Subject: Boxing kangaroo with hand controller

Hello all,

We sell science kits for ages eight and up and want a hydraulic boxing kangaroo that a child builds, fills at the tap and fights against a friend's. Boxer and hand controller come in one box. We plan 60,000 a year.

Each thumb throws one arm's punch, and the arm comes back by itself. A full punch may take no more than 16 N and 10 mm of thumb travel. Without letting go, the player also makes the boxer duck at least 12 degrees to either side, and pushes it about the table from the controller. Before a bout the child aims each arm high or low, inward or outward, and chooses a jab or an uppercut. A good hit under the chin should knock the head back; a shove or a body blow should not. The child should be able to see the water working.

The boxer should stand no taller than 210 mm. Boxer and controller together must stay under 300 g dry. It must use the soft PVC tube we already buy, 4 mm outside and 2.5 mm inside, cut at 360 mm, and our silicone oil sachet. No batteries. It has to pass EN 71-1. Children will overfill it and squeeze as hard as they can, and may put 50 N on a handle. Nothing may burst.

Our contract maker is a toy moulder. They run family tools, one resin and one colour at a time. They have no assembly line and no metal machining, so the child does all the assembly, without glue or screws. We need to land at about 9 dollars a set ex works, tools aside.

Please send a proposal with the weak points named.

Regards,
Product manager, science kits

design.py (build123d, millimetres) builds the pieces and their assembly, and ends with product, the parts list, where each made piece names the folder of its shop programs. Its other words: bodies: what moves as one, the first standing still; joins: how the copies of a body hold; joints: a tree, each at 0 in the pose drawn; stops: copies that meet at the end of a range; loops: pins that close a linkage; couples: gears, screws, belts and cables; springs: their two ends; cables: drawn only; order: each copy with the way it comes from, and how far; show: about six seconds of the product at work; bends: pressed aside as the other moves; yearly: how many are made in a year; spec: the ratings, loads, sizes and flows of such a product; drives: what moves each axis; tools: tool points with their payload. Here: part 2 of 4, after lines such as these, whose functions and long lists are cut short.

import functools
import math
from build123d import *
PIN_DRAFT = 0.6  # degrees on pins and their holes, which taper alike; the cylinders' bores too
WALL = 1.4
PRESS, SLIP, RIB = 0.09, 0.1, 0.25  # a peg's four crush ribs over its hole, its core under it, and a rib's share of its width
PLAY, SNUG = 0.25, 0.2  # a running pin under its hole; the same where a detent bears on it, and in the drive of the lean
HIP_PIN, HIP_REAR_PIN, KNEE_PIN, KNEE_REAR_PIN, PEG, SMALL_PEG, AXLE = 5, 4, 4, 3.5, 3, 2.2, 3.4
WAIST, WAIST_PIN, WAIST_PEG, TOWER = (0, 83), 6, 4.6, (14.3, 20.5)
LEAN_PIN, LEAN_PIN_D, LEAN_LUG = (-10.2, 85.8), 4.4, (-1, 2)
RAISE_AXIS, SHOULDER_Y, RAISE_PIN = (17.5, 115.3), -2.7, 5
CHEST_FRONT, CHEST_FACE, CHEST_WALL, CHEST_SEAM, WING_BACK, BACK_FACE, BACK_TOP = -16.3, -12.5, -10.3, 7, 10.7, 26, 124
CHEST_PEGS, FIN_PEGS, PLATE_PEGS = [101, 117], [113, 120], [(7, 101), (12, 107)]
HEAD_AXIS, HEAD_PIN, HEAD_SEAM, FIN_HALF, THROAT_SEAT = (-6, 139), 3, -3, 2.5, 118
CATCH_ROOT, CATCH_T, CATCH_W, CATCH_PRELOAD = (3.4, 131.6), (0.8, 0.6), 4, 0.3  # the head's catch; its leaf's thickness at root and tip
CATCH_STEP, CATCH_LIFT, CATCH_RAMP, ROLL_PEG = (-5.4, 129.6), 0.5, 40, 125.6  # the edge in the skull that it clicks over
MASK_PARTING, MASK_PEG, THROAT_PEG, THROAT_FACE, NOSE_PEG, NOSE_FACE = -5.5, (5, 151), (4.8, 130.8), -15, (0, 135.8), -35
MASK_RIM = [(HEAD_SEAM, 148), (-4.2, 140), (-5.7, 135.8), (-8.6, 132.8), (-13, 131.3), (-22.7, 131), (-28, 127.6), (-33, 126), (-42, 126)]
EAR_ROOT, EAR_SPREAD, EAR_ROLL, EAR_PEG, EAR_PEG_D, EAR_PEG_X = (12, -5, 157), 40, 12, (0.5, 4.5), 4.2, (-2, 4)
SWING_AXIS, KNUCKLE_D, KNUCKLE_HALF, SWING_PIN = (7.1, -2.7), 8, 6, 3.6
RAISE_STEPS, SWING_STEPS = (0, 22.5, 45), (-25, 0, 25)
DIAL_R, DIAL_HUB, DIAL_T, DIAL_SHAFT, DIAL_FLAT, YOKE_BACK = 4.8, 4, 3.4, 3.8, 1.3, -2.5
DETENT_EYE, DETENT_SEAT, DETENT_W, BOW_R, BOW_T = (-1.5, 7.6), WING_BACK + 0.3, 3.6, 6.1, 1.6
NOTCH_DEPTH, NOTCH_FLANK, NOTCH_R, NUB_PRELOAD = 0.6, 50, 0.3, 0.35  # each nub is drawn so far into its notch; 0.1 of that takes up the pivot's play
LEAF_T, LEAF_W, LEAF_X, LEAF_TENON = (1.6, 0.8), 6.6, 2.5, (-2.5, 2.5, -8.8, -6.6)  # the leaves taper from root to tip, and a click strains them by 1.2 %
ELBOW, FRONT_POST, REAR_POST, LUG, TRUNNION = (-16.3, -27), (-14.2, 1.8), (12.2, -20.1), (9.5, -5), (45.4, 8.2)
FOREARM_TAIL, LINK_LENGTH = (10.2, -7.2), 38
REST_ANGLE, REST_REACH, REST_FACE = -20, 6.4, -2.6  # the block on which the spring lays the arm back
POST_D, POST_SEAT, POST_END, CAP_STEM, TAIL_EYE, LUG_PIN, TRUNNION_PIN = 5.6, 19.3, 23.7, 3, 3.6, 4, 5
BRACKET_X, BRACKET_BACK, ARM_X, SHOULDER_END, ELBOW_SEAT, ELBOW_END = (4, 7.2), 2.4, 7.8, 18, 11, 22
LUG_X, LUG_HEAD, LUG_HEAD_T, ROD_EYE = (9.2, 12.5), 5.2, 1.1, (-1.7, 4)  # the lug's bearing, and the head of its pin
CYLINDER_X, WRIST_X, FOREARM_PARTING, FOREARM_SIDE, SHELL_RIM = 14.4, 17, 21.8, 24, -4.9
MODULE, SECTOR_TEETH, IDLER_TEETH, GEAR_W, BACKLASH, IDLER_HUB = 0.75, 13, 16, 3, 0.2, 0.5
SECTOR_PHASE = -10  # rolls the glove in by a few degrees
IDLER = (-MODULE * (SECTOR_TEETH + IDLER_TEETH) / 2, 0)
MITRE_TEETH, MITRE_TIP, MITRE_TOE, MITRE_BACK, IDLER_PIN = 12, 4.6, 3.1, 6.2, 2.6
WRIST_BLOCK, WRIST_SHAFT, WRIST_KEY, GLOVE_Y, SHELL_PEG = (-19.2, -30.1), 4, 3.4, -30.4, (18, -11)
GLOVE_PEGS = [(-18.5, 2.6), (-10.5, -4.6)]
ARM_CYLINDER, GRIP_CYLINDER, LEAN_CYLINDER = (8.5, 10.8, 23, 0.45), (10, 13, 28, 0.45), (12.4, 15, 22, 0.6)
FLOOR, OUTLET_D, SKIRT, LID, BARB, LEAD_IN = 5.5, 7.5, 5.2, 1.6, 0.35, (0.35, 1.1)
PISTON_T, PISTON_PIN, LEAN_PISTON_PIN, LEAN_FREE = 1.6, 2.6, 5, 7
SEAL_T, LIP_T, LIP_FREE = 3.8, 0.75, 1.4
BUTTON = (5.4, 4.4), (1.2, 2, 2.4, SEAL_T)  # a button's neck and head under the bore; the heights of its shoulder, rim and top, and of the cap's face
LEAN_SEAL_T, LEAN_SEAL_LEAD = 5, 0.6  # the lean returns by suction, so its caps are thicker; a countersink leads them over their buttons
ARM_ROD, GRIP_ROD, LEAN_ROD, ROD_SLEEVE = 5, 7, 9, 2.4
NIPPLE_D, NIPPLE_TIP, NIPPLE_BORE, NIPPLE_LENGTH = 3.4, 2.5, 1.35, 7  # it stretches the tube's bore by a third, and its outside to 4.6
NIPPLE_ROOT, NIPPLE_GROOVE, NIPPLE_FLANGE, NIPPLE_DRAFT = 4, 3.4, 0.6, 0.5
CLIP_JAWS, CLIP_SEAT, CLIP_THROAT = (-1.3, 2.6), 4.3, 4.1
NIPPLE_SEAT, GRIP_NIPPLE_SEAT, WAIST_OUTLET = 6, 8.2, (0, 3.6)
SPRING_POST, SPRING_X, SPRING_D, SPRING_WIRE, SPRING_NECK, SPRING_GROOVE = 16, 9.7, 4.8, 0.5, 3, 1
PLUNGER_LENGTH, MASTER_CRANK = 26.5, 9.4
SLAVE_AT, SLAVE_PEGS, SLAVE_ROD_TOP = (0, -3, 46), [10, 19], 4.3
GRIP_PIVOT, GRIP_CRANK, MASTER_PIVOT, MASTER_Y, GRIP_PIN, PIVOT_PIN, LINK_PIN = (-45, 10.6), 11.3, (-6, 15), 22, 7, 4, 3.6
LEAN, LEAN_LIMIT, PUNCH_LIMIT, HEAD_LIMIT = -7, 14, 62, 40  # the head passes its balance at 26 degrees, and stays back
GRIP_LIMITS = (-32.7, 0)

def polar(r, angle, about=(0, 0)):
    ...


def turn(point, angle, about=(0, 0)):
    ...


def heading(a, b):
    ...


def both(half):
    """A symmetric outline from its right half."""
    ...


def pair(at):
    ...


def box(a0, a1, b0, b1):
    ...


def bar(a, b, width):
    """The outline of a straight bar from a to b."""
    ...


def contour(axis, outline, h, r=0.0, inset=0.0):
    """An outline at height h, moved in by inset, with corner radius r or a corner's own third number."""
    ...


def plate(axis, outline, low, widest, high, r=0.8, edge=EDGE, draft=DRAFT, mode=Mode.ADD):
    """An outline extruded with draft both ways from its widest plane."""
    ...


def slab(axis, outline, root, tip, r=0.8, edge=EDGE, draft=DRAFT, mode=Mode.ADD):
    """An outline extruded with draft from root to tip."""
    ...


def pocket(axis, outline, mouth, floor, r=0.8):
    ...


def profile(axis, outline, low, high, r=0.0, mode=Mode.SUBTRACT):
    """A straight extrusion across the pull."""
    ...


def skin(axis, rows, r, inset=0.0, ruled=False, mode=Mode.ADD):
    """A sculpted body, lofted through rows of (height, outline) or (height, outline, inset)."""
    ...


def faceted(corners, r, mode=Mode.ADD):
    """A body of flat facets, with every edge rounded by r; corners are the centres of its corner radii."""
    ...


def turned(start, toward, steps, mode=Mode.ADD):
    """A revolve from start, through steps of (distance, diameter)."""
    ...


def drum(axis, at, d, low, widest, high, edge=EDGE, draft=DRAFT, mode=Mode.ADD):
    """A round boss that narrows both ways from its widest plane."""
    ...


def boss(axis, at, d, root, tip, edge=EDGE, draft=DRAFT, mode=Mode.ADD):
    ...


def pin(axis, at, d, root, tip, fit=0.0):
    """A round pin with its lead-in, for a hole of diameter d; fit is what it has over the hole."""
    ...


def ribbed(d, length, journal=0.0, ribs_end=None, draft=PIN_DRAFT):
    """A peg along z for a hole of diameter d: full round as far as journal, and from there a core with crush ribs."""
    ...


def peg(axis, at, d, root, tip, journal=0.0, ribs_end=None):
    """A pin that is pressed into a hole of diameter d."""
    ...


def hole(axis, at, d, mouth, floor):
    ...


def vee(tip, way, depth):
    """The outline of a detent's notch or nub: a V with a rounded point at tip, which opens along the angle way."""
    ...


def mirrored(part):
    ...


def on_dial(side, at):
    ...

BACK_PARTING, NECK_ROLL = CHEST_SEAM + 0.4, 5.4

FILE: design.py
def make_chest():
    breast = both([(6.6, THROAT_SEAT), (9, 121), (21, 119), (23, 114), (22, 107), (16, 99), (10, 94)])
    ribcage = both([(9.2, 122), (9.2, 108), (13.4, 104), (13.4, 98.4), (9, 94.4)])
    collar = [(6.8, 115), (6.8, THROAT_SEAT + 1), (10, 122.4), (16, 124.4), (20.6, 121.6), (23.2, 116), (22.6, 111.2), (14, 112.2)]
    raised = [turn((YOKE_BACK, z), RAISE_STEPS[-1]) for z in (6.2, 4.2)]
    pads = [box(-4.6, YOKE_BACK, -14.7, -11.7), [*raised, (-8.8, -0.4), (-8.8, raised[0][1])]]  # a yoke's back lies on one at each end of its raise
    with BuildPart() as chest:
        slab("y", breast, CHEST_WALL, CHEST_FACE, edge=0)
        slab("y", ribcage, CHEST_WALL, CHEST_SEAM, edge=0)
        slab("y", box(-7.4, 7.4, 115.6, THROAT_SEAT), CHEST_WALL, CHEST_FRONT, r=0, edge=0)  # the throat rests here
        for side in (1, -1):
            across = lambda outline: [(side * x, z) for x, z in outline]
            skin("y", [(CHEST_WALL, across(collar)), (-13.4, across(collar), 0.1), (CHEST_FRONT, across([(7.2, 115.1), (7.4, THROAT_SEAT), (10.6, 120.4), (16, 121.2), (19.6, 119.8), (21.8, 116), (21.4, 111.6), (14, 112.4)]))], 0.8, ruled=True)
            slab("y", across(box(12.4, 19.6, 96.4, 99.9)), CHEST_WALL, -6, edge=0.8, r=1.2)
            for outline in pads:
                slab("y", [on_dial(side, at) for at in outline], CHEST_WALL, 1, r=0, edge=0, draft=0.6)
            pocket("y", across([(8.8, 115.8), (9.4, 118.4), (12.6, 120), (13.2, 114.6)]), CHEST_FRONT, -11.8, r=1)
            pocket("y", across([(2.6, 120.3), (7.4, 120.3), (7.4, 107.2), (11.5, 103.2), (11.5, 99.2), (8.2, 96.2), (2.6, 96.2)]), CHEST_SEAM, CHEST_WALL + 0.6)
            hole("y", on_dial(side, (0, 0)), RAISE_PIN, CHEST_WALL + 0.2, CHEST_FRONT - 1)
            for x, z in PLATE_PEGS:
                hole("y", (side * x, z), SMALL_PEG, CHEST_FACE, CHEST_WALL + 0.8)
        for z in CHEST_PEGS:
            peg("y", (0, z), PEG, CHEST_SEAM, 13)
    return chest.part


PLATE_ROWS = [(0.4, 92.6, -23.3, 114.6), (7, 92.4, -23.1, 113.4), (13.5, 93.6, -21.8, 111.6), (19.5, 96.4, -19.2, 110.9), (24.6, 99.6, -15.2, 110.4)]  # x, bottom, front, top


def plate_form(inset, rows=PLATE_ROWS):
    def bulge(low, front, top):
        depth, high = front - CHEST_FACE, top - low
        return [(-6, low - 0.3), (CHEST_FACE + 0.12 * depth, low + 0.02 * high), (CHEST_FACE + 0.7 * depth, low + 0.23 * high), (front, low + 0.53 * high), (CHEST_FACE + 0.94 * depth, low + 0.8 * high), (CHEST_FACE + 0.62 * depth, top - 0.2), (-6, top + 0.2)]

    return skin("x", [(x, bulge(*sizes)) for x, *sizes in rows], 9, inset, mode=Mode.PRIVATE)


def plate_ends(inner, outer):
    return slab("y", box(inner, outer, 85, 120), CHEST_FACE, -28, 0, 0, 2, Mode.PRIVATE)


@functools.cache
def make_left_chest_plate():
    with BuildPart() as breastplate:
        add(plate_form(0) & plate_ends(0.9, 23.4))
        add(plate_form(-0.35) & plate_ends(0.7, 5.2))  # raised inner edge
        for z in (97.4, 110):  # mock rivets on it
            add(plate_form(-0.7) & slab("y", box(2.2, 4, z - 1.1, z + 1.1), CHEST_FACE - 1, -28, 0.5, 0, mode=Mode.PRIVATE))
        add(plate_form(WALL) & plate_ends(2.3, 21.8), mode=Mode.SUBTRACT)
        for x, z in PLATE_PEGS:
            add(boss("y", (x, z), 3.9, -24, CHEST_FACE, 0, mode=Mode.PRIVATE) & plate_form(WALL / 2))
            peg("y", (x, z), SMALL_PEG, CHEST_FACE, CHEST_WALL + 0.6)
        pocket("y", [(18.6, 101.6), (21.3, 102.8), (21.3, 107.8), (18.6, 108.4)], -20, CHEST_FACE - 0.6, r=0.6)  # vent
    return breastplate.part


def make_right_chest_plate():
    return mirrored(make_left_chest_plate())


FIN_TOP = 140


def catch_root(over):
    """The outline of the head catch's root and bulb, which are pushed sideways into the fin."""
    y, z = CATCH_ROOT
    half = [(y - 0.2, 0.6), (y + 2.4, 0.6), (y + 2.8, 1.2), (y + 4.4, 1.2)]
    return [(at, z + way * (t + over / 2)) for way in (1, -1) for at, t in half[::way]]


def make_neck_fin():
    roll = BACK_PARTING + NECK_ROLL / 2 + 0.1
    outline = [(-6, 141.4), (2, FIN_TOP), (9, FIN_TOP), (12.6, 132), (23, 127), (27.5, 127.2), (30.5, 124.2), (29.4, 110.6), (BACK_FACE, 110.6), (BACK_FACE, BACK_TOP), (roll, BACK_TOP), (roll, 128.2), (CATCH_ROOT[0], 129.2), (CATCH_ROOT[0], 133.6), (1, 135), (-6, 136.4)]
    with BuildPart() as fin:
        plate("x", outline, -FIN_HALF + 0.3, 0, FIN_HALF - 0.3, r=0.5)
        drum("x", HEAD_AXIS, 6.4, -FIN_HALF, 0, FIN_HALF)
        drum("x", (28.2, 118), 3, -4.4, 0, 4.4)  # mock hinge pin
        drum("x", HEAD_AXIS, HEAD_PIN + PLAY, -3, -3, 3, 0, PIN_DRAFT, Mode.SUBTRACT)
        plate("x", catch_root(0), -3, 0, 3, 0, 0, -PIN_DRAFT, Mode.SUBTRACT)
        for z in FIN_PEGS:
            peg("y", (0, z), SMALL_PEG, BACK_FACE, 20.6)
        peg("y", (0, ROLL_PEG), SMALL_PEG, roll, 6.4)
    return fin.part


def make_head_catch():
    """A leaf whose nub lies on the ramp in the skull: 8 N mm clicks it over, 0.3 N under the chin."""
    (y, z), (root, tip), nub_r = CATCH_ROOT, CATCH_T, 0.5
    seat = polar(CATCH_LIFT / math.sin(math.radians(CATCH_RAMP)) - nub_r * math.tan(math.radians(CATCH_RAMP / 2)), 180 + CATCH_RAMP, CATCH_STEP)
    nub_y, nub_z = polar(nub_r, 90 + CATCH_RAMP, (seat[0], seat[1] - CATCH_PRELOAD))
    under, flank = CATCH_STEP[1] + 0.3, CATCH_RAMP + 10  # the leaf slopes down to just over the ramp
    point_z = nub_z - nub_r / math.cos(math.radians(flank))
    half = (under - point_z) / math.tan(math.radians(flank))
    leaf = [(y, z + root / 2), (nub_y - half, under + tip - 0.15), (nub_y - half, under), (nub_y, point_z, nub_r), (nub_y + half, under), (y, z - root / 2)]
    with BuildPart() as catch:
        plate("x", catch_root(PRESS / 2), -CATCH_W / 2, 0, CATCH_W / 2, r=0, edge=0, draft=PIN_DRAFT)
        profile("x", leaf, -CATCH_W / 2, CATCH_W / 2, mode=Mode.ADD)
    return catch.part


# ---------------------------------------------------------------- head


def make_head_pin():
    """Origin under its head."""
    with BuildPart() as head_pin:
        boss("z", (0, 0), 4.6, 0, 1.2, 0.3)
        peg("z", (0, 0), HEAD_PIN, 0, -11, ribs_end=2.9)
    return head_pin.part


SKULL_ROWS = [
    (HEAD_SEAM, both([(5, 155.6), (14.2, 150.8), (16.8, 140), (14.6, 129.2), (9, 126)])),
    (0.4, both([(4.6, 153.4), (12.6, 149), (14.8, 140), (12.6, 130.8), (8, 128)])),
    (3.4, both([(4.2, 150), (9.8, 146.8), (11.4, 140), (9.8, 133.4), (6.6, 131.2)])),
    (5.2, both([(3.8, 147.4), (7, 144.8), (8, 140), (7, 135.6), (4.8, 134)])),
]
HEAD_LUG, SKULL_SLOT = (FIN_HALF + 0.2, 5.6), 148.9


def skull_room(inset):
    return skin("y", SKULL_ROWS[:3], 4, inset, mode=Mode.PRIVATE)


def make_skull():
    jaw = [(HEAD_SEAM, both([(15.2, 135), (14.2, 129.4), (8.9, 126.2)])), (THROAT_FACE, both([(12.8, 134.4), (12.4, 130), (8, 127.6)]))]
    gullet = both([(11.7, 138), (11.3, 130.8), (7.8, 128.8)])
    with BuildPart() as skull:
        skin("y", SKULL_ROWS, 4)
        add(skull_room(1.7) & slab("y", box(-20, 20, 135.8, 160), HEAD_SEAM, 4, 0, 0, mode=Mode.PRIVATE), mode=Mode.SUBTRACT)
        skin("y", jaw, 1.5, ruled=True)
        pocket("y", gullet, THROAT_FACE, -1, r=1)
        for side in (1, -1):
            across = lambda outline: [(side * x, z) for x, z in outline]
            post = (side * MASK_PEG[0], MASK_PEG[1])
            slab("y", across(box(*HEAD_LUG, 135.6, 142.4)), 4, -9.2, r=0, edge=0, draft=0.6)
            slab("y", across(box(3, 6.8, 128.2, 132.7)), -0.5, THROAT_FACE, r=1, edge=0, draft=0.6)  # takes the throat's peg
            slab("y", across(bar((11.4, 129), (13.6, 124.6), 3)), HEAD_SEAM, -10, r=0.5, edge=0.3)  # mock neck tendon
            add(boss("y", post, 4.6, 4, HEAD_SEAM, 0, mode=Mode.PRIVATE) & skull_room(1))
            boss("y", post, 4.2, HEAD_SEAM, -5, 0)
            peg("y", post, SMALL_PEG, -5, -10)
            hole("y", (side * THROAT_PEG[0], THROAT_PEG[1]), SMALL_PEG, THROAT_FACE, THROAT_FACE + 5)
        profile("x", [polar(0.4, CATCH_RAMP, CATCH_STEP), polar(1.6, 180 + CATCH_RAMP, CATCH_STEP), (-0.9, 128.5), (-0.9, CATCH_STEP[1] + 0.35)], -3.2, 3.2, mode=Mode.ADD)  # ramp for the catch
        hole("x", HEAD_AXIS, HEAD_PIN, HEAD_LUG[1], -HEAD_LUG[1] - 0.5)
        slab("y", box(-2.7, 2.7, CATCH_STEP[1], SKULL_SLOT), CATCH_STEP[0] - 0.2, 6, 0, 0, 0.6, Mode.SUBTRACT)  # slot for the fin; its end stops the head
    return skull.part


THROAT_PARTING = THROAT_FACE - 2


def make_throat():
    parting = THROAT_PARTING
    with BuildPart() as throat:
        plate("y", both([(6.8, 133), (6.8, 128.6), (2, 128)]), -19, parting, THROAT_FACE)
        plate("y", both([(3.6, 124.4), (5.2, 122.6), (4.6, 119.6), (1.8, 119.2), (1.4, THROAT_SEAT)]), -19.2, parting, -14, r=0.5)
        plate("y", box(-1, 1, 120, 130), -19.8, parting, -15.4, r=0.4, edge=0.3)
        for side in (1, -1):
            turned((side * 4.8, parting, 129), (side * 3, parting, 123), [(0, 3.2), (2.6, 3.2), (3, 2.3), (6.4, 2.3)])
            peg("y", (side * THROAT_PEG[0], THROAT_PEG[1]), SMALL_PEG, THROAT_FACE, THROAT_FACE + 2.6)
            hole("y", (side * 2.9, 121.8), 1.4, -19.2, -18)
    return throat.part


CHEEK_R, BROW_R, SNOUT_R, MUZZLE_R, MASK_WALL = 3, 0.8, 2.2, 2.6, 1.6
CHEEK_RING = [(1, 158.4), (10.2, 154.4), (15, 149.6), (15.6, 136), (15.2, 122)]
CHEEK = [(14.4, -10.4, 147.6), (12.6, -14.8, 142), (13.6, -11.4, 122.3), (8.7, -18, 142.2), (7.9, -19.2, 138.6), (8.2, -19.3, 122.6), (9, -15.6, 147.4), (1, -17.5, 149.6)]
BROW_RING = [(0.6, 161.8), (11.4, 157.6), (16.9, 150.2), (16.9, 148.4)]
BROW = [(16.4, -11.3, 148.7), (11.7, -19.3, 148.8), (3.6, -22.3, 149), (11.5, -18.9, 149.6), (11.4, -8.4, 155.9), (3.4, -21.8, 150.9), (0.6, -21.4, 152.2)]
SNOUT = [(1.8, -14, 148), (8, -14, 143), (8.4, -14, 122), (1.6, -23.4, 147.4), (7, -22, 142.2), (7.4, -22, 122.3), (1.5, -30.6, 142), (3.2, -33.4, 135.6), (1.2, -34, 137.6), (3.4, -32.8, 122.6)]
MUZZLE = [(5.8, -23, 131.2), (5.6, -23, 127.6), (5, -30.4, 130.6), (4.6, -31, 128), (3.8, -33.6, 130.6), (2.3, -34.8, 130.4), (2.3, -34.2, 128.2), (2.3, -23, 127.4), (2.3, -23, 131.4)]


def head_form(ring, front, r, flare=-0.3):
    """A symmetric body through a ring at the mask's parting, which goes on behind it, wider by flare."""
    widest = [(x, MASK_PARTING, z) for x, z in ring]
    behind = [(x * (1 + flare / 16), 2, 142 + (z - 142) * (1 + flare / 16)) for x, z in ring]
    return faceted(both(widest + behind + front), r, Mode.PRIVATE)


def mask_rooms(wall):
    """The inside of the face and of the snout, reaching out at the back."""
    return [head_form(CHEEK_RING, CHEEK, CHEEK_R - wall, 0.2), faceted(both(SNOUT), SNOUT_R - wall, Mode.PRIVATE)]


def ear_frame():
    """x runs along the left ear's peg, z out of its round back."""
    along = Vector(math.sin(math.radians(EAR_SPREAD)), 0, math.cos(math.radians(EAR_SPREAD)))
    return Plane(EAR_ROOT, x_dir=along, z_dir=Vector(-along.Z, 0, along.X)).location * Rot(EAR_ROLL, 0, 0)


def make_mask():
    socket = [(18, -10.4, 147.7), (12, -17.2, 147.7), (6.4, -21, 147.8), (11.6, -18.6, 143.8), (6, -30, 148.1), (11.6, -30, 143), (19, -30, 148.1), (19, -30, 146)]
    eye = [(7.4, 147.3), (12.5, 147.3), (12.2, 145), (11, 144.6)]
    root, tip = (ear_frame() * Pos(s, *EAR_PEG) for s in EAR_PEG_X)
    posts = [boss("y", at, 4.6, -26, -5, 0, 0.6, Mode.PRIVATE) for at in pair(MASK_PEG)]
    eye_backs = [slab("y", [(side * x, z) for x, z in [(6.4, 148.4), (17, 148.4), (17, 143.4), (9.6, 143)]], -26, -12.6, edge=0, mode=Mode.PRIVATE) for side in (1, -1)]
    with BuildPart() as mask:
        add(head_form(BROW_RING, BROW, BROW_R))
        skin("z", [(150.4, both([(0.25, -19), (1.7, -22), (3, -24)])), (157, both([(0.3, -14), (1.9, -21.8), (3.2, -24)]))], 0, ruled=True, mode=Mode.SUBTRACT)  # frown
        add(head_form(CHEEK_RING, CHEEK, CHEEK_R))
        faceted(both(SNOUT), SNOUT_R)
        for side in (1, -1):
            faceted([(side * x, y, z) for x, y, z in MUZZLE], MUZZLE_R)
        for room in mask_rooms(MASK_WALL):
            add(room - posts - eye_backs, mode=Mode.SUBTRACT)
        profile("x", [(HEAD_SEAM, 165), *MASK_RIM, (-42, 110), (9, 110), (9, 165)], -25, 25)
        plate("y", both([(4.4, 127.6), (4, 124.4)]), -34.6, MASK_RIM[-2][0], -28.6, edge=0.6)  # chin
        boss("y", NOSE_PEG, 4.8, -35.2, -31, 0)
        for side in (1, -1):
            across = lambda outline: [(side * x, z) for x, z in outline]
            hole("y", (side * MASK_PEG[0], MASK_PEG[1]), SMALL_PEG, -5, -13)
            add(ConvexPolyhedron([(side * x, y, z) for x, y, z in socket], mode=Mode.PRIVATE), mode=Mode.SUBTRACT)
            pocket("y", across(eye), -22, -14, r=0.5)
            start, toward = (Vector(side * p.position.X, p.position.Y, p.position.Z) for p in (root, tip))
            add(ribbed(EAR_PEG_D, EAR_PEG_X[1] - EAR_PEG_X[0]).moved(Plane(start, x_dir=(0, 1, 0), z_dir=toward - start).location))
        profile("y", box(-8, 8, 132.4, 142), -42, NOSE_FACE)  # seat of the nose
        hole("y", NOSE_PEG, SMALL_PEG, NOSE_FACE, -32)
    return mask.part


def make_nose():
    with BuildPart() as nose:
        faceted(both([(2, -33, 138.4), (4.4, -33, 137), (4.2, -33, 134.8), (1, -33, 133.6), (1.8, -37.2, 137.4), (3.8, -36.2, 136.6), (3.4, -36.6, 134.9), (0.8, -38.2, 133.8)]), 1.1)
        profile("y", box(-8, 8, 130, 142), NOSE_FACE, -30)
        for side in (1, -1):  # nostrils, and a crease over each
            for outline, floor in ((box(1.8, 3.1, 132, 134.7), -36.2), (box(2.2, 3.3, 137.7, 141), -35.9)):
                pocket("y", [(side * x, z) for x, z in outline], -40, floor, r=0.4)
        peg("y", NOSE_PEG, SMALL_PEG, NOSE_FACE, -32.5)
    return nose.part


EAR_ROWS = [(-4, -2.8, 4, 10), (0.5, -3.4, 6.4, 10), (5, -4.2, 12, 10.7), (11, -4.5, 14.7, 10.4), (17, -3.4, 14.7, 8.4), (23.5, -0.4, 13.4, 5.5), (28.5, 2.6, 11.8, 3.6), (31.4, 5.6, 10, 1.9)]  # x, y to y, height


def ear_form(inset):
    def arch(y0, y1, high):
        w = y1 - y0
        return [(y0 - 0.3, -5), (y1 + 0.3, -5), (y1 - 0.02 * w, 0.3 * high), (y1 - 0.16 * w, 0.78 * high), (y1 - 0.37 * w, high), (y0 + 0.37 * w, high), (y0 + 0.16 * w, 0.78 * high), (y0 + 0.02 * w, 0.3 * high)]

    return skin("x", [(x, arch(*sizes)) for x, *sizes in (EAR_ROWS[1:-1] if inset else EAR_ROWS)], 12, inset, mode=Mode.PRIVATE)


EAR_BASE = [(1.15, 0), (-2.2, 12)]  # where it meets the crown


@functools.cache
def make_left_ear():
    with BuildPart() as ear:
        add(ear_form(0))
        add(ear_form(WALL) & slab("z", box(EAR_PEG_X[1] + 1.5, 40, -10, 20), -6, 12, 0, 0, mode=Mode.PRIVATE), mode=Mode.SUBTRACT)
        profile("y", [*EAR_BASE, (-6, 12), (-6, -6), (36, -6), (36, 0)], -8, 18)
        hole("x", EAR_PEG, EAR_PEG_D, EAR_PEG_X[0], EAR_PEG_X[1] + 0.3)
    return ear.part


def make_right_ear():
    """The fighter's torn ear."""
    with BuildPart() as ear:
        add(mirrored(make_left_ear()))
        for x, depth in ((10.6, 12.1), (16, 12.3)):
            pocket("z", box(-x - 1.3, -x + 1.3, depth, 18), 9, -1, r=1.1)
    return ear.part


# ---------------------------------------------------------------- shoulders


def flatted(d, flat):
    """A round section with a flat on its +x side."""
    return Face(Wire.make_circle(d / 2)) - Pos(flat + d / 2, 0) * Face.make_rect(d, 2 * d)


def keyed_end(d, flat, root, tip):
    """A shaft's end along y, with that flat, crush ribs and a lead-in."""
    end = ribbed(d, round(tip - root, 3), draft=0).moved(Plane((0, root, 0), x_dir=(1, 0, 0), z_dir=(0, 1, 0)).location)
    add(end & profile("y", box(-d, flat, -d, d), root - 1, tip + 1, mode=Mode.PRIVATE))


YOKE_SPINE, YOKE_STOP = 0.5, 3.35
YOKE_EARS = [(SWING_AXIS[1] + KNUCKLE_HALF + 0.2, 6.5), (-15, SWING_AXIS[1] - KNUCKLE_HALF - 0.2)]
DIAL_Y = WING_BACK + 0.2 - SHOULDER_Y


@functools.cache
def make_left_yoke():
    """Origin on the raise axis, in the plane of the swing axis."""
    reach = SWING_AXIS[0]
    with BuildPart() as yoke:
        plate("x", box(-5.6, 5.6, -14.8, 6.3), YOKE_BACK, 0, YOKE_SPINE, edge=0)
        for (low, high), d in zip(YOKE_EARS, (9, 10.6)):
            ear = plate("x", box(-6, 6, low, high), 0, 0, reach + 6, r=0, edge=0, draft=0.6, mode=Mode.PRIVATE)
            add(ear & profile("z", [(0, -d / 2 - 0.2), (reach + d / 2, -d / 2, d / 2.25), (reach + d / 2, d / 2, d / 2.25), (0, d / 2 + 0.2)], -16, 8, mode=Mode.PRIVATE))
        for way, wall, end in ((-1, CHEST_WALL + 0.2, CHEST_FRONT), (1, CHEST_SEAM - 0.2, WING_BACK + 0.2)):
            slab("x", [(way * y, z) for y, z in box(3.6, 5.5, -7, 2)], 0, YOKE_STOP, r=0, edge=0)  # swing stop
            boss("y", (0, 0), 6, way * 4.4, wall - SHOULDER_Y, 0.2)
            boss("y", (0, 0), RAISE_PIN - SNUG, wall - SHOULDER_Y, end - SHOULDER_Y, 0.2, PIN_DRAFT)
        keyed_end(DIAL_SHAFT, DIAL_FLAT, DIAL_Y, DIAL_Y + DIAL_T)
        hole("z", (reach, 0), SWING_PIN, YOKE_EARS[0][1], -15.5)
        hole("z", (reach, 0), 7, -15.2, -13.4)
        profile("x", box(*LEAF_TENON), YOKE_SPINE, YOKE_BACK - 1)
    return yoke.part


def make_right_yoke():
    return mirrored(make_left_yoke())


def make_raise_dial():
    """A sector with three notches for the raise detent."""
    with BuildPart() as dial:
        with BuildSketch():
            Circle(DIAL_R)
            Polygon((0, 0), *(polar(2 * DIAL_R, angle) for angle in (194, 158, 121)), align=None, mode=Mode.INTERSECT)
            Circle(DIAL_HUB)
            add(flatted(DIAL_SHAFT, DIAL_FLAT), mode=Mode.SUBTRACT)
        extrude(amount=DIAL_T / 2, both=True)
        for step in RAISE_STEPS:
            profile("z", vee(polar(DIAL_R - NOTCH_DEPTH, 180 - step), 180 - step, 1), -DIAL_T, DIAL_T)
    return dial.part


def make_raise_detent():
    """A stiff bow between two eyes, and from the lower eye a cranked leaf with a nub that drops into the dial."""
    (eye_x, eye_y), (root, tip), span = DETENT_EYE, LEAF_T, 96
    nub, face, foot = NOTCH_DEPTH + NUB_PRELOAD - DIAL_R, -DIAL_R - 0.5, -eye_y - 0.6
    leaf = [(eye_x, foot - 1.6), (eye_x - 2.6, foot, 2), (face - root, foot, 2.2), (face - root, foot + 2.6), (face - tip, 1.3), (face, 1.3), (face, foot + root, 0.9), (eye_x, foot + root)]
    with BuildPart() as detent:
        with BuildSketch():
            with BuildLine() as bow:
                CenterArc((0, 0), BOW_R, -span, 2 * span)
            SlotArc(bow.edge(), BOW_T)
            add(Face(contour("z", leaf, 0)))
            add(Face(contour("z", vee((nub, 0), 180, nub - face + 0.05), 0)))
            with Locations(DETENT_EYE, (eye_x, -eye_y)):
                Circle(2.3)
                Circle(SMALL_PEG / 2, mode=Mode.SUBTRACT)
        extrude(amount=DETENT_W / 2, both=True)
        for step in RAISE_STEPS:  # a mark for each setting, on both faces
            mark = bar(*(polar(BOW_R + r, step - RAISE_STEPS[1]) for r in (-0.2, 1)), 1)
            for way in (1, -1):
                profile("z", mark, way * DETENT_W / 2, way * (DETENT_W / 2 - 0.2))
    return detent.part


def make_swing_detent():
    """A tapered leaf on a tenon in the yoke's spine, with a nub at its free end that drops into the knuckle; origin as the yoke's."""
    (root, tip), (left, right, heel, foot), top = LEAF_T, LEAF_TENON, YOKE_EARS[0][0] - 0.3
    nub = SWING_AXIS[0] - KNUCKLE_D / 2 + NOTCH_DEPTH + NUB_PRELOAD
    leaf = [(LEAF_X, heel), (LEAF_X, top), (LEAF_X - tip, top), (LEAF_X - root, foot + 0.3), (YOKE_SPINE, foot), (YOKE_SPINE, heel)]
    with BuildPart() as detent:
        profile("y", leaf, -LEAF_W / 2, LEAF_W / 2, mode=Mode.ADD)
        slab("x", box(left - PRESS / 2, right + PRESS / 2, heel, foot), YOKE_SPINE, YOKE_BACK + 0.1, r=0, edge=0.3, draft=0)
        profile("z", vee((nub, 0), 180, nub - LEAF_X), top - 2.2, top, mode=Mode.ADD)
    return detent.part


def make_swing_pin():
    """Origin under its head."""
    with BuildPart() as swing_pin:
        boss("z", (0, 0), 6, 0, 1.2)
        peg("z", (0, 0), SWING_PIN, 0, -19.6, ribs_end=3)
    return swing_pin.part


@functools.cache
def make_left_bracket():
    """The knuckle on the swing axis, with the punch shaft, the jab post and the cylinder's bearing."""
    outline = [(-1.5, 2.6), (6.6, 2.6), (12.5, -4.6), (23, -2.6), (44, 10.4), (46.8, 5.8), (26.5, -7.2), (14.6, -21.9), (10, -18.3), (15.4, -11.8), (10, -11.4), (3, -5.8), (-1.5, -2.6)]
    spine = [(3.6, 2.2), (6.2, 2.2), (12, -5.6), (22.6, -3.4), (44, 10.2), (46.6, 6), (26.2, -7), (22.4, -11.4), (10.2, -11), (5.9, -5.6), (3.6, -5.6)]
    ram = (25, -4.9), TRUNNION
    inner, outer = BRACKET_X
    with BuildPart() as bracket:
        drum("z", (0, 0), KNUCKLE_D, -7, 0, 7, 0, 0)
        profile("z", [(inner, -4.3), (-0.2, -4.1), (-0.2, 4.1), (inner, 4.3)], -7, 7, mode=Mode.ADD)
        slab("x", box(-5, 5, -KNUCKLE_HALF, KNUCKLE_HALF), inner, -5, r=0, edge=0, draft=0.6, mode=Mode.INTERSECT)
        slab("x", box(-6.5, 6.5, -3, 3), inner, -1, r=0, edge=0)  # meets the yoke's stops
        boss("x", (0, 0), 7.6, inner, ARM_X - 0.2, 0.2)
        slab("x", outline, inner, outer, r=1.2)
        pin("x", (0, 0), POST_D, ARM_X - 0.2, SHOULDER_END)
        boss("x", REAR_POST, 8.4, inner, POST_SEAT)
        pin("x", REAR_POST, POST_D, POST_SEAT, POST_END)
        drum("x", TRUNNION, 8.8, BRACKET_BACK - 0.1, inner, CYLINDER_X - 5.9)
        slab("x", spine, inner, BRACKET_BACK, r=1.2)
        for reach in (5, 13):  # collars of a mock ram
            plate("x", bar(*(polar(reach + s, heading(*ram), ram[0]) for s in (-1.1, 1.1)), 7), BRACKET_BACK + 0.3, inner, outer + 0.2, r=0.7)
        slab("x", [turn(at, REST_ANGLE) for at in box(REST_REACH - 1.3, REST_REACH + 1.3, REST_FACE, 0.9)], outer - 1, ARM_X + 2, r=0.4, edge=0.2, draft=0.6)
        for step in SWING_STEPS:
            profile("z", vee(polar(KNUCKLE_D / 2 - NOTCH_DEPTH, 180 + step), 180 + step, 1), -7, 7)
        hole("z", (0, 0), SWING_PIN - SLIP + SNUG, YOKE_EARS[0][1] - SWING_AXIS[1], -7)
        hole("x", (0, 0), CAP_STEM, SHOULDER_END, 6)
        hole("x", REAR_POST, CAP_STEM, POST_END, 18)
        hole("x", REAR_POST, 5.2, inner, 16.4)
        hole("x", TRUNNION, TRUNNION_PIN, CYLINDER_X - 5.7, BRACKET_BACK - 1)
    return bracket.part


def make_right_bracket():
    return mirrored(make_left_bracket())


# ---------------------------------------------------------------- arms


def spur(teeth, first, kept=None):
    """Involute teeth of MODULE at 20 degrees; the first points along the angle first. kept: only so many of them."""
    pitch = MODULE * teeth / 2
    base, root, tip = pitch * math.cos(math.radians(20)), pitch - 1.25 * MODULE, pitch + 0.9 * MODULE
    involute = lambda r: math.degrees(math.sqrt(max((r / base) ** 2 - 1, 0)) - math.acos(min(base / r, 1)))
    half = lambda r: 90 / teeth - math.degrees(BACKLASH / 4 / pitch) + involute(pitch) - involute(r)
    with BuildSketch() as wheel:
        Circle(root)
        with BuildSketch(mode=Mode.PRIVATE) as tooth:
            with BuildLine():
                for way in (1, -1):
                    Line(polar(root - 0.2, way * half(base)), polar(base, way * half(base)))
                    ThreePointArc([polar(r, way * half(r)) for r in (base, (base + tip) / 2, tip)])
                for r, at in ((root - 0.2, base), (tip, tip)):
                    Line(polar(r, half(at)), polar(r, -half(at)))
            make_face()
        with PolarLocations(0, kept or teeth, first, 360 / teeth * (kept or teeth)):
            add(tooth.sketch)
    return wheel.sketch


def mitre(first):
    """A mitre gear below its apex at the origin; the first tooth points along the angle first."""
    face, back = MITRE_TIP / math.tan(math.radians(50.5)), MITRE_BACK
    gap = [(37.2, 4.2), (41.5, 6.2), (45, 8.9), (51.5, 12.6)]  # cone angle, half width in degrees
    flank = [(math.tan(math.radians(cone)), wide) for cone, wide in gap]
    outline = [polar(r, wide) for r, wide in flank] + [polar(r, -wide) for r, wide in reversed(flank)]
    with BuildPart(mode=Mode.PRIVATE) as wheel:
        turned((0, 0, 0), (0, 0, -1), [(MITRE_TOE, 2 * MITRE_TIP * MITRE_TOE / face), (face, 2 * MITRE_TIP), (back, 2 * MITRE_TIP + 0.1)])
        space = skin("z", [(-h, [(a * h, b * h) for a, b in outline]) for h in (2.5, 6.5)], 0, ruled=True, mode=Mode.PRIVATE)
        add([Rot(0, 0, first + 360 / MITRE_TEETH * (k + 0.5)) * space for k in range(MITRE_TEETH)], mode=Mode.SUBTRACT)
    return wheel.part

@functools.cache
def make_left_upper_arm():
    disc = (-5.4, 1.6)
    muscle = [(-13, -3), (4, -2), (3.4, -9.6), (-6, -17.6), (-11.8, -12)]
    bone = [(-12.4, -8), (1, -8), (-5.6, -19), (-12.8, -28.6), (-15.4, -25), (-12, -20.6), (-11.3, -16)]
    horn = [(2, -0.5), (12, -2.6), (13, -7.6), (5, -15), (2.4, -13), (5, -8.4), (1, -7)]
    with BuildPart() as arm:
        boss("x", disc, 18, ARM_X, 16.2, 0.8)
        boss("x", (0, 0), 9.2, ARM_X, SHOULDER_END - 0.2)
        boss("x", (-3, 0.6), 12.6, 16.2, SHOULDER_END - 0.2, 1)
        skin("x", [(ARM_X, muscle), (12.6, muscle, 0.1), (16, [(-10, -4), (1, -3.4), (0.6, -7.6), (-5.4, -11.6), (-9, -9)])], 0.8, ruled=True)
        plate("x", bone, 5.6, ARM_X, ELBOW_SEAT - 0.2)
        slab("x", horn, ARM_X, 12.2)
        boss("x", LUG, 7.6, ARM_X, LUG_X[1])
        boss("x", FRONT_POST, 7, ARM_X, POST_SEAT)
        pin("x", FRONT_POST, POST_D, POST_SEAT, POST_END)
        # elbow, with the toothed sector that twists the glove
        boss("x", ELBOW, 9.8, ARM_X, 4.9)
        extrude(Plane.YZ.offset(ARM_X) * Pos(*ELBOW) * spur(SECTOR_TEETH, 180 + SECTOR_PHASE - 3 * 360 / SECTOR_TEETH, 7), GEAR_W)
        boss("x", ELBOW, 7.2, ARM_X + GEAR_W, ELBOW_SEAT, 0)
        pin("x", ELBOW, POST_D, ELBOW_SEAT, ELBOW_END)
        pocket("x", [(-4.6, 8.6, 2), (-10.2, 6), (-10, -2), (-11, -4.4), (-9.8, -10.4), (-6, -12), (-1, -7), (-4.6, -3.4)], 5, 13)  # coring
        pocket("x", [turn(at, REST_ANGLE) for at in box(REST_REACH - 1.5, REST_REACH + 2, REST_FACE - 0.02, 4.4)], ARM_X, ARM_X + 2.3, r=0.4)
        hole("x", (0, 0), POST_D + PLAY, ARM_X - 0.2, SHOULDER_END)
        hole("x", LUG, LUG_HEAD + 0.3, ARM_X, LUG_X[0])
        hole("x", LUG, LUG_PIN, LUG_X[0], LUG_X[1] + 0.2)
        hole("x", FRONT_POST, CAP_STEM, POST_END, 12)
        hole("x", ELBOW, CAP_STEM, ELBOW_END, 11)
        hole("x", ELBOW, 6, 4.9, 9.4)
    return arm.part


def make_right_upper_arm():
    return mirrored(make_left_upper_arm())


LUG_PIN_SHANK = CYLINDER_X + ROD_EYE[0] - LUG_X[0] + 0.2
LUG_PIN_GATE = 0.5 - LUG_PIN_SHANK - LUG_HEAD_T


def make_lug_pin():
    """Goes through the upper arm's lug from inside, and is pressed into the piston rod's eye; origin on its shoulder."""
    with BuildPart() as lug_pin:
        boss("z", (0, 0), LUG_HEAD, -LUG_PIN_SHANK, -LUG_PIN_SHANK - LUG_HEAD_T, 0.3)
        hole("z", (0, 0), 2.4, -LUG_PIN_SHANK - LUG_HEAD_T, LUG_PIN_GATE)  # the gate's mark is sunk in it
        boss("z", (0, 0), LUG_PIN - SNUG, -LUG_PIN_SHANK, 0, 0, PIN_DRAFT)
        peg("z", (0, 0), PEG, 0, 4.4)
    return lug_pin.part


LINK_HALF = 2


def make_link_rod():
    """Origin in its eye; z is outward."""
    with BuildPart() as link:
        turned((0, 0, 0), (1, 0, 0), [(3.2, 3.9), (5, 3.9), (5.4, 4.6), (14, 4.6), (14.4, 3.2), (27.6, 3.2), (28, 4.4), (33, 4.4), (33.4, 3.8), (LINK_LENGTH - 2.4, 3.8)])
        drum("z", (0, 0), 8.4, -LINK_HALF, 0, LINK_HALF)
        drum("z", (LINK_LENGTH, 0), 7.6, -LINK_HALF, 0, LINK_HALF - 0.4)
        boss("z", (LINK_LENGTH, 0), 5, LINK_HALF - 0.4, LINK_HALF + 0.4)
        pin("z", (LINK_LENGTH, 0), TAIL_EYE, -LINK_HALF, -8, -PLAY)
        hole("z", (0, 0), POST_D + PLAY, -LINK_HALF - 0.2, LINK_HALF + 0.2)
    return link.part


def make_pivot_cap():
    """Origin under its head."""
    with BuildPart() as cap:
        slab("z", [polar(4.5, 45 * k + 22.5) for k in range(8)], 0, 5.6, r=2.6, edge=0.9, draft=2)
        pocket("z", box(-3, 3, -0.6, 0.6), 5.6, 4.8, r=0.5)
        hole("z", (0, 0), 5, 0, 3.4)
        boss("z", (0, 0), CAP_STEM + 0.16, 3.4, 0, 0, PIN_DRAFT)
        peg("z", (0, 0), CAP_STEM, 0, -5)
    return cap.part


@functools.cache
def make_left_forearm():
    """Origin on the elbow axis; -y runs along the wrist shaft."""
    mid, (block_back, block_front) = FOREARM_PARTING, WRIST_BLOCK
    with BuildPart() as forearm:
        boss("x", (0, 0), 9, mid, ELBOW_SEAT + 0.2)
        slab("x", bar((0, 0), FOREARM_TAIL, 5.4), POST_SEAT - 0.2, 14.6)
        boss("x", FOREARM_TAIL, 7.2, POST_SEAT, 12.8)
        slab("x", [(-1, -3), (-1.6, -7.4), (-21, -7.4), (-21, -5.1), (-5.6, -5.1), (-4, -2)], mid, 13.2, r=0.4, edge=0.3)  # keel
        slab("x", box(block_front, block_back, -7.3, 4.6), mid, 13, r=0.6, edge=0.3)
        slab("x", box(-8, -2.6, -6, 3.4), mid, 19.6, edge=0)
        slab("x", [(-5, -4.7), (block_front + 0.1, -4.7), (block_front + 0.1, 4.4), (-7, 4.4), (-5, 2.4)], mid, FOREARM_SIDE, r=0.5, edge=0.3)
        boss("x", IDLER, 4.6, mid, WRIST_X - MITRE_TOE + 0.2, 0.2)
        peg("z", SHELL_PEG, PEG, -7.3, -14)
        hole("x", (0, 0), POST_D + PLAY, ELBOW_SEAT, ELBOW_END)
        hole("x", FOREARM_TAIL, TAIL_EYE, POST_SEAT + 0.2, 12.6)
        hole("x", IDLER, IDLER_PIN, ARM_X - 0.2, FOREARM_SIDE + 1)
        hole("y", (WRIST_X, 0), WRIST_SHAFT + PLAY, GLOVE_Y, block_back + 0.2)
        pocket("x", box(-28.4, -23.4, -1.4, 2.9), FOREARM_SIDE, 20.4, r=0.5)
    return forearm.part


def make_right_forearm():
    return mirrored(make_left_forearm())


SHELL_TOP = [(7.5, -12.6), (0, SHELL_RIM - 0.6), (-1, SHELL_RIM), (-33, SHELL_RIM)]


def shell_room(grown, front):
    side = [(9, 4), (9, -6.8 - grown), (0.3, -14.1 - grown), (-11.8, -12.8 - grown), (-14.8, -10.2 - grown), (-40, -6.8 - grown), (-40, 4)]
    hollow = plate("x", side, 12.7 - grown, 17.7, 22.8 + grown, r=1.6, edge=1.3, mode=Mode.PRIVATE)
    return hollow & slab("z", box(12.8 - grown, 22.7 + grown, front, 12), SHELL_RIM, -17, r=0, edge=0, mode=Mode.PRIVATE)


@functools.cache
def make_left_forearm_shell():
    front = WRIST_BLOCK[1]
    side = [(9, 4), (9, -9), (0.7, -15.8), (-12.4, -14.4), (-15.4, -11.8), (-40, -8.2), (-40, 4)]
    with BuildPart() as shell:
        plate("x", side, 11.3, 17.7, 24.2, r=2.6, edge=2.2)
        slab("z", box(11.3, 24.2, front, 12), SHELL_RIM, -17, r=0, edge=0, mode=Mode.INTERSECT)
        add(shell_room(0, -36), mode=Mode.SUBTRACT)
        profile("x", [*SHELL_TOP[:3], (-1, 0), (13, 0), (13, -12.6)], 8, 28)
        boss("z", SHELL_PEG, 5.6, -13.6, -9.6)
        boss("z", SHELL_PEG, 5.6, -13.6, -15.2)
        hole("z", SHELL_PEG, PEG, -7.3, -16)
        pocket("z", box(10, 25, -27.5, -26.4), -12, -9.75, r=0)  # seam of the cuff, and two sunk marks behind it
        for x in (13.2, 19.1):
            pocket("z", box(x, x + 3.2, -24.4, -22.6), -12, -10.2, r=0.4)
        # cuff on the inner side
        slab("z", box(11.3, 12.8, front, -20.6), SHELL_RIM, 4.4, r=0, edge=0.2)
        for y in (-22, -25.3, -28.6):
            plate("z", box(10.5, 11.6, y - 0.9, y + 0.9), -7, SHELL_RIM, 4, r=0, edge=0.2)
        # ear that the idler pin locks to the frame
        plate("z", box(24.1, 25.8, IDLER[0] - 4.4, IDLER[0] + 4.4), -9.6, SHELL_RIM, 3.8, r=0, edge=0.3)
        slab("z", box(23.4, 24.6, IDLER[0] - 4, IDLER[0] + 4), SHELL_RIM, -9.2, r=0, edge=0)
        for dy in (-3.4, 0, 3.4):
            plate("z", box(25.4, 27.4, IDLER[0] + dy - 0.65, IDLER[0] + dy + 0.65), -9, SHELL_RIM, 3.2 if dy else -2.6, r=0, edge=0.3)
        hole("x", IDLER, IDLER_PIN - 0.28, 26.5, 23.5)
    return shell.part


def make_right_forearm_shell():
    return mirrored(make_left_forearm_shell())


def make_idler_gear():
    """Spur teeth for the upper arm's sector, and a mitre for the wrist; origin at the mitre's apex."""
    back = ARM_X - WRIST_X
    with BuildPart() as idler:
        add(mitre(0))
        extrude(Plane.XY.offset(back + IDLER_HUB) * spur(IDLER_TEETH, 180 / IDLER_TEETH), GEAR_W - IDLER_HUB)
        boss("z", (0, 0), 5, back + IDLER_HUB, back, 0)
        hole("z", (0, 0), IDLER_PIN + PRESS + PLAY, back - 0.2, 0)
    return idler.part


def make_idler_pin():
    """Origin under its head."""
    with BuildPart() as idler_pin:
        boss("z", (0, 0), 5, 0, 2.2)
        peg("z", (0, 0), IDLER_PIN, 0, -20, journal=6.4)
    return idler_pin.part


PINION_HUB, PINION_SHAFT, PINION_FLAT = -WRIST_BLOCK[0] + IDLER[0] - 0.2, 3, 1


def make_wrist_pinion():
    """Origin at its apex."""
    with BuildPart() as pinion:
        add(mitre(180 / MITRE_TEETH))
        boss("z", (0, 0), 6.4, -MITRE_BACK, -PINION_HUB, 0.2)
        add(Solid.extrude(Plane.XY.offset(-PINION_HUB) * flatted(PINION_SHAFT, PINION_FLAT), (0, 0, 3)), mode=Mode.SUBTRACT)
    return pinion.part


def make_wrist_shaft():
    """Origin at the glove's cuff."""
    shoulder = IDLER[0] - PINION_HUB - GLOVE_Y
    with BuildPart() as shaft:
        boss("y", (0, 0), WRIST_SHAFT, 0, shoulder, 0.2, PIN_DRAFT)
        keyed_end(PINION_SHAFT, PINION_FLAT, shoulder, shoulder + 2.9)
        profile("y", box(-WRIST_KEY / 2, WRIST_KEY / 2, -WRIST_KEY / 2, WRIST_KEY / 2), 0, -3.2, mode=Mode.ADD)
        boss("y", (0, 0), 6, -3.2, -4.6, 0.3)
    return shaft.part


GLOVE_ROWS = [(0, 0, 0), (3.8, -0.15, 0.25), (7, -0.7, 0.7), (9.5, -3.4, 1.35), (11.1, -7, 2.4)]  # x, cuff, inset


def glove_rows(rows=GLOVE_ROWS):
    return [(x, [(cuff, -8), (-10, -10.4), (-21.4, -10), (-25.4, 1), (-21, 10.2), (-11.6, 10.6), (cuff, 7.2)], inset) for x, cuff, inset in rows]


def glove_room(wall):
    return skin("x", glove_rows([*GLOVE_ROWS[:3], (9.2, -4.4, 1.35)]), 4.4, wall, mode=Mode.PRIVATE)


@functools.cache
def glove_half():
    """The +x half of a fist: palm up, cuff at the origin."""
    band = [(-19.4, -11.2), (-23.4, -10.6), (-24.8, -5.4), (-18.4, -1.6), (-15.4, -4.4)]
    with BuildPart(mode=Mode.PRIVATE) as half:
        skin("x", glove_rows(), 4.4)
        skin("x", [(0, band), (8, band, 0.3), (11, band, 0.6), (11.8, band, 1.2)], 1.8, ruled=True)  # knuckle guard
        add(glove_room(1.7), mode=Mode.SUBTRACT)
        add(slab("x", box(-3.05, -1, -3.6, 3.6), 8.6, 0, 0, 0, 0.6, Mode.PRIVATE) & glove_room(1.2))
        profile("x", box(-4, 1, -WRIST_KEY / 2 - 0.03, WRIST_KEY / 2 + 0.03), 0, WRIST_KEY / 2 + 0.03)
        for at in GLOVE_PEGS:
            boss("x", at, 5, 10, 0, 0)
    return half.part


@functools.cache
def make_left_glove():
    thumb = [(-3.4, -0.4), (-16.6, -1), (-17.4, 7), (-11, 8.4), (-3.6, 6)]
    with BuildPart() as glove:
        add(glove_half())
        body = skin("x", [(5.6, thumb), (11.2, thumb, 0.25), (13.2, thumb, 0.9), (14, thumb, 1.8)], 2.8, mode=Mode.PRIVATE)
        add(body - glove_room(1))
        pocket("x", box(-14.6, -7, 1.4, 5.4), 8, 12.2, r=1.2)
        slab("x", box(-8.8, -5.2, 1.2, 4.6), 13, 14.5, edge=0.3)  # thumb nail
        slab("x", box(-7.2, -2.8, -5.6, -1.6), 8.2, 11.6, edge=0.5)  # cuff tab
        pocket("x", box(-5.9, -2, -4.2, -3), 11.6, 11, r=0.3)
        for at in GLOVE_PEGS:
            hole("x", at, 2.6, 0, 7)
    return glove.part


def make_right_glove():
    return mirrored(make_left_glove())


@functools.cache
def make_right_glove_back():
    with BuildPart() as back:
        add(glove_half())
        slab("x", [(-2.4, -8), (-2.4, -9.9), (-10, -11.4), (-10, -9.6)], 0, 3, r=0.4, edge=0.3)  # thumb catch
        for ends in (((-18, -1.4), (-12.6, 1.4)), ((-12.8, 1), (-11.6, 8.4))):  # crease of the curled fingers
            pocket("x", bar(*ends, 1.1), 12, 10.6, r=0.4)
        for at in GLOVE_PEGS:
            peg("x", at, 2.6, 0, -5)
    return back.part


def make_left_glove_back():
    return mirrored(make_right_glove_back())


# ---------------------------------------------------------------- cylinders


def mouth(cylinder):
    return FLOOR + cylinder[2]


def bore_at(cylinder, depth):
    return cylinder[0] - 2 * depth * math.tan(math.radians(PIN_DRAFT))


def arm_stroke(punch):
    return math.dist(TRUNNION, turn(LUG, -punch)) - math.dist(TRUNNION, LUG)


def lean_stroke(lean):
    """How far the waist piston has risen from the low end of its stroke."""
    return turn(LEAN_PIN, -lean, WAIST)[1] - turn(LEAN_PIN, LEAN_LIMIT, WAIST)[1]


# An arm piston stops on the floor at one end of its stroke, and on the collar at the other.
# The lean pistons keep clear of both: the torso and the rocking grip have stops of their own, which take a hand's force.
HOME, LEAN_HOME = FLOOR + SEAL_T, FLOOR + LEAN_SEAL_T
ARM_PISTON = mouth(ARM_CYLINDER) - HOME - arm_stroke(PUNCH_LIMIT)
LEAN_PISTON = mouth(LEAN_CYLINDER) - LEAN_HOME - LEAN_FREE
OVERRUN = (LEAN_FREE - lean_stroke(LEAN_LIMIT)) / 2
ARM_ROD_LENGTH = math.dist(TRUNNION, LUG) - HOME - ARM_PISTON
SLAVE_ROD_LENGTH = turn(LEAN_PIN, LEAN_LIMIT, WAIST)[1] - SLAVE_AT[2] - LEAN_HOME - OVERRUN - LEAN_PISTON


def link_pin_at(rock):
    return polar(GRIP_CRANK, 90 - rock, GRIP_PIVOT)


def master_reach(rock):
    """From the rocker barrel's pivot to the link pin, along the barrel."""
    return math.sqrt(math.dist(link_pin_at(rock), MASTER_PIVOT) ** 2 - MASTER_CRANK**2)


# The rocking grip moves its piston 1 further than the waist piston goes: that is the play of the five pins between hand and torso.
MASTER_STROKE = master_reach(GRIP_LIMITS[0]) - master_reach(GRIP_LIMITS[1])
MASTER_ROD_LENGTH = master_reach(GRIP_LIMITS[1]) - LEAN_HOME - (LEAN_FREE - MASTER_STROKE) / 2 - LEAN_PISTON


def barrel(cylinder, nipple, seat=NIPPLE_SEAT, outlet=(0, 0), outlet_d=OUTLET_D, lugs="x"):
    """A barrel along z with its outlet boss at z = 0, the nipple pointing along nipple, and two lugs for the collar."""
    top, outside, r, start = mouth(cylinder), cylinder[1], cylinder[1] / 2, Vector(outlet)
    turned((0, 0, 0), (0, 0, 1), [(FLOOR - 1.6, 1), (FLOOR - 1.5, outside - 1), (FLOOR - 1, outside), (top - 0.2, outside), (top, outside - 0.4)])
    turned(start, start + (0, 0, 1), [(0.35 - outlet_d / 2, outlet_d - 1.8), (1.25 - outlet_d / 2, outlet_d), (FLOOR - 1.3, outlet_d)])
    groove, flange = seat + CLIP_JAWS[0] - 0.2, seat + NIPPLE_FLANGE
    root = [(0, NIPPLE_ROOT), (groove, NIPPLE_ROOT), (groove + 0.04, NIPPLE_GROOVE), (seat - 0.04, NIPPLE_GROOVE), (seat, NIPPLE_ROOT), (flange, NIPPLE_ROOT)]  # the tube clip sits in the groove
    turned(start, start + nipple, [*root, (flange, NIPPLE_D), (seat + NIPPLE_LENGTH - 0.8, NIPPLE_D - 0.05), (seat + NIPPLE_LENGTH, NIPPLE_TIP)])
    for way in (1, -1):
        ramp = [(way * (r - 0.6), top - 3.6), (way * (r + 0.08 + BARB), top - 3.6), (way * (r + 0.08 + BARB), top - 3), (way * (r - 0.3), top - 1.4), (way * (r - 0.6), top - 1.4)]
        profile("y" if lugs == "x" else "x", ramp, -1.4, 1.4, mode=Mode.ADD)


def waterway(cylinder, nipple, seat=NIPPLE_SEAT, outlet=(0, 0)):
    """The bore with its lead-in for the lips, and the passage from it to the nipple's tip."""
    (wider, deep), top = LEAD_IN, mouth(cylinder)
    turned((0, 0, 0), (0, 0, 1), [(FLOOR, bore_at(cylinder, cylinder[2])), (top - deep, bore_at(cylinder, deep)), (top, cylinder[0] + 2 * wider)], Mode.SUBTRACT)
    hole("z", outlet, 2.6, FLOOR, -1)
    taper = 2 * (seat + NIPPLE_LENGTH) * math.tan(math.radians(NIPPLE_DRAFT))
    turned(Vector(outlet), Vector(outlet) + nipple, [(0, NIPPLE_BORE - taper), (seat + NIPPLE_LENGTH, NIPPLE_BORE)], Mode.SUBTRACT)


def collar(cylinder):
    """A cap that snaps over a barrel's lugs; origin at the barrel's mouth."""
    outside = cylinder[1] + 2.8
    turned((0, 0, 0), (0, 0, 1), [(-SKIRT, outside - 0.6), (-SKIRT + 0.3, outside), (LID - 0.5, outside), (LID, outside - 1)])
    for way in (1, -1):
        slab("x", box(-3.2, 3.2, -SKIRT + 0.1, LID - 0.2), way * (cylinder[1] / 2 - 1), way * (outside / 2 + 0.1), r=0.5, edge=0.2)


def collar_room(cylinder):
    hole("z", (0, 0), cylinder[1] + 0.26, -SKIRT, 0)
    for way in (1, -1):
        profile("x", box(-1.7, 1.7, -3.68, -1.2), way * (cylinder[1] / 2 - 1), way * (cylinder[1] / 2 + 2))


def piston(cylinder, length=PISTON_T, stem=PISTON_PIN, button=BUTTON):
    """A button for the seal, and one flange or two, which take the side load; origin on the face that backs the seal."""
    shoulder, rim, top, face = button[1]
    deepest = cylinder[2] - face
    front, rear = (bore_at(cylinder, depth) - SNUG for depth in (deepest, deepest - length + PISTON_T))
    (waist, head), neck = (cylinder[0] - under for under in button[0]), max(stem, 3.6)
    crown = 0.012 * rear / 2
    nose = [(-top, 1), (0.06 - top, waist + 0.2), (-rim, head), (-shoulder - 0.02, head), (-shoulder, waist), (0, waist), (0.04, front)]
    spool = [(PISTON_T, front), (PISTON_T + 0.3, neck), (length - PISTON_T - 0.3, neck), (length - PISTON_T, rear)] if length > PISTON_T else []
    with BuildPart() as body:
        turned((0, 0, 0), (0, 0, 1), [*nose, *spool, (length - crown, rear), (length, stem + 1.4)])
        peg("z", (0, 0), stem, length, length + 4.5)
        if stem > 4:
            hole("z", (0, 0), stem - 2.6, length + 4.5, -shoulder / 2)  # coring
    return body.part


def seal(cylinder, length=PISTON_T, button=BUTTON, lead=0.0):
    """A cap that is stretched over a piston's button. Its front lip holds pressure, its rear lip suction; between them it clears the bore."""
    neck, head = ((cylinder[0] - under) / 2 for under in button[0])
    shoulder, rim, top, face = button[1]
    rear, front = ((bore_at(cylinder, length + s) + cylinder[3]) / 2 for s in (0, face))
    waist = bore_at(cylinder, cylinder[2]) / 2 - 0.25

    def lip(r):
        """From the face of the cap through the groove and round the lip, as (radius, distance from that face)."""
        return [(waist - LIP_T - 0.6, 0), (waist - LIP_T - 0.3, LIP_FREE), (waist - LIP_T + 0.1, LIP_FREE), (r - LIP_T + 0.1, 0.1), (r, 0.1), (r, 0.35)]

    opening = [(neck, lead), (neck + lead, 0)] if lead else [(neck, 0)]
    section = [(0, top), (neck + 0.1, top), (head, rim), (head, shoulder), (neck, shoulder), *opening, *lip(rear), (waist, face / 2), *((r, face - s) for r, s in reversed(lip(front))), (0, face)]
    with BuildPart() as cap:
        with BuildSketch(Plane.XZ):
            Polygon(*((r, -s) for r, s in section), align=None)
        revolve(axis=Axis.Z)
        profile("z", box(-waist + LIP_T + 0.3, waist - LIP_T - 0.3, -0.6, 0.6), -face, 0.4 - face)  # lets the water past while it lies on the floor
    return cap.part


TRUNNION_END = BRACKET_BACK - 0.3 - CYLINDER_X


def make_arm_barrel():
    """y is outward."""
    with BuildPart() as body:
        barrel(ARM_CYLINDER, (0, 0, -1))
        drum("y", (0, 0), 6.8, -5.7, 0, 7.4, edge=0.5)
        pin("y", (0, 0), TRUNNION_PIN, -5.7, TRUNNION_END, -SNUG)
        peg("y", (0, 0), PEG, TRUNNION_END, TRUNNION_END - 2.4)
        hole("y", (0, 0), 3.8, 7.4, 3.4)
        waterway(ARM_CYLINDER, (0, 0, -1))
    return body.part


def make_trunnion_cap():
    with BuildPart() as cap:
        boss("z", (0, 0), 6.6, 0, 2.4, 0.6)
        hole("z", (0, 0), PEG, 0, 3)
    return cap.part


def spring_post(z, root):
    """A post along y, with a groove that keeps the spring's hook in line."""
    low, high = SPRING_X - SPRING_GROOVE / 2, SPRING_X + SPRING_GROOVE / 2
    turned((0, 0, z), (0, 1, z), [(root, 4.4), (low - 0.05, 4.4), (low, SPRING_NECK), (high, SPRING_NECK), (high + 0.05, 4.4), (SPRING_X + 2, 4.4), (SPRING_X + 2.5, 3.4)])


COLLAR_POST = SPRING_POST - mouth(ARM_CYLINDER)
CHEEK_GAP, CHEEK_FLOOR = box(-3, 3, COLLAR_POST + 2.7, -0.9), 5.9


def make_arm_collar():
    post = COLLAR_POST
    with BuildPart() as cap:
        collar(ARM_CYLINDER)
        plate("x", box(5.6, 6.7, post - 2.8, -2), -3.9, 0, 3.9, r=0, edge=0)  # carries the spring's fixed post
        for way in (1, -1):  # cheeks beside the spring
            skin("y", [(5.8, [(way * x, z) for x, z in box(2.75, 4.1, post + 2.8, -1)]), (10.4, [(way * x, z) for x, z in box(2.9, 4, post + 3.4, -3.8)])], 0, ruled=True)
            slab("x", box(-2.6, 2.6, -1.1, LID - 0.3), way * 6, way * 8.4, r=0.4, edge=0.2)  # finger lug
        boss("z", (0, 0), ARM_ROD + 2.4, LID, LID + ROD_SLEEVE, 0.3)  # guides the rod against the spring's pull
        spring_post(post, 6)
        collar_room(ARM_CYLINDER)
        hole("z", (0, 0), ARM_ROD, LID + ROD_SLEEVE, -0.1)
        hole("y", (0, post), 1.2, SPRING_X + 2.5, SPRING_X + 1.2)
    return cap.part
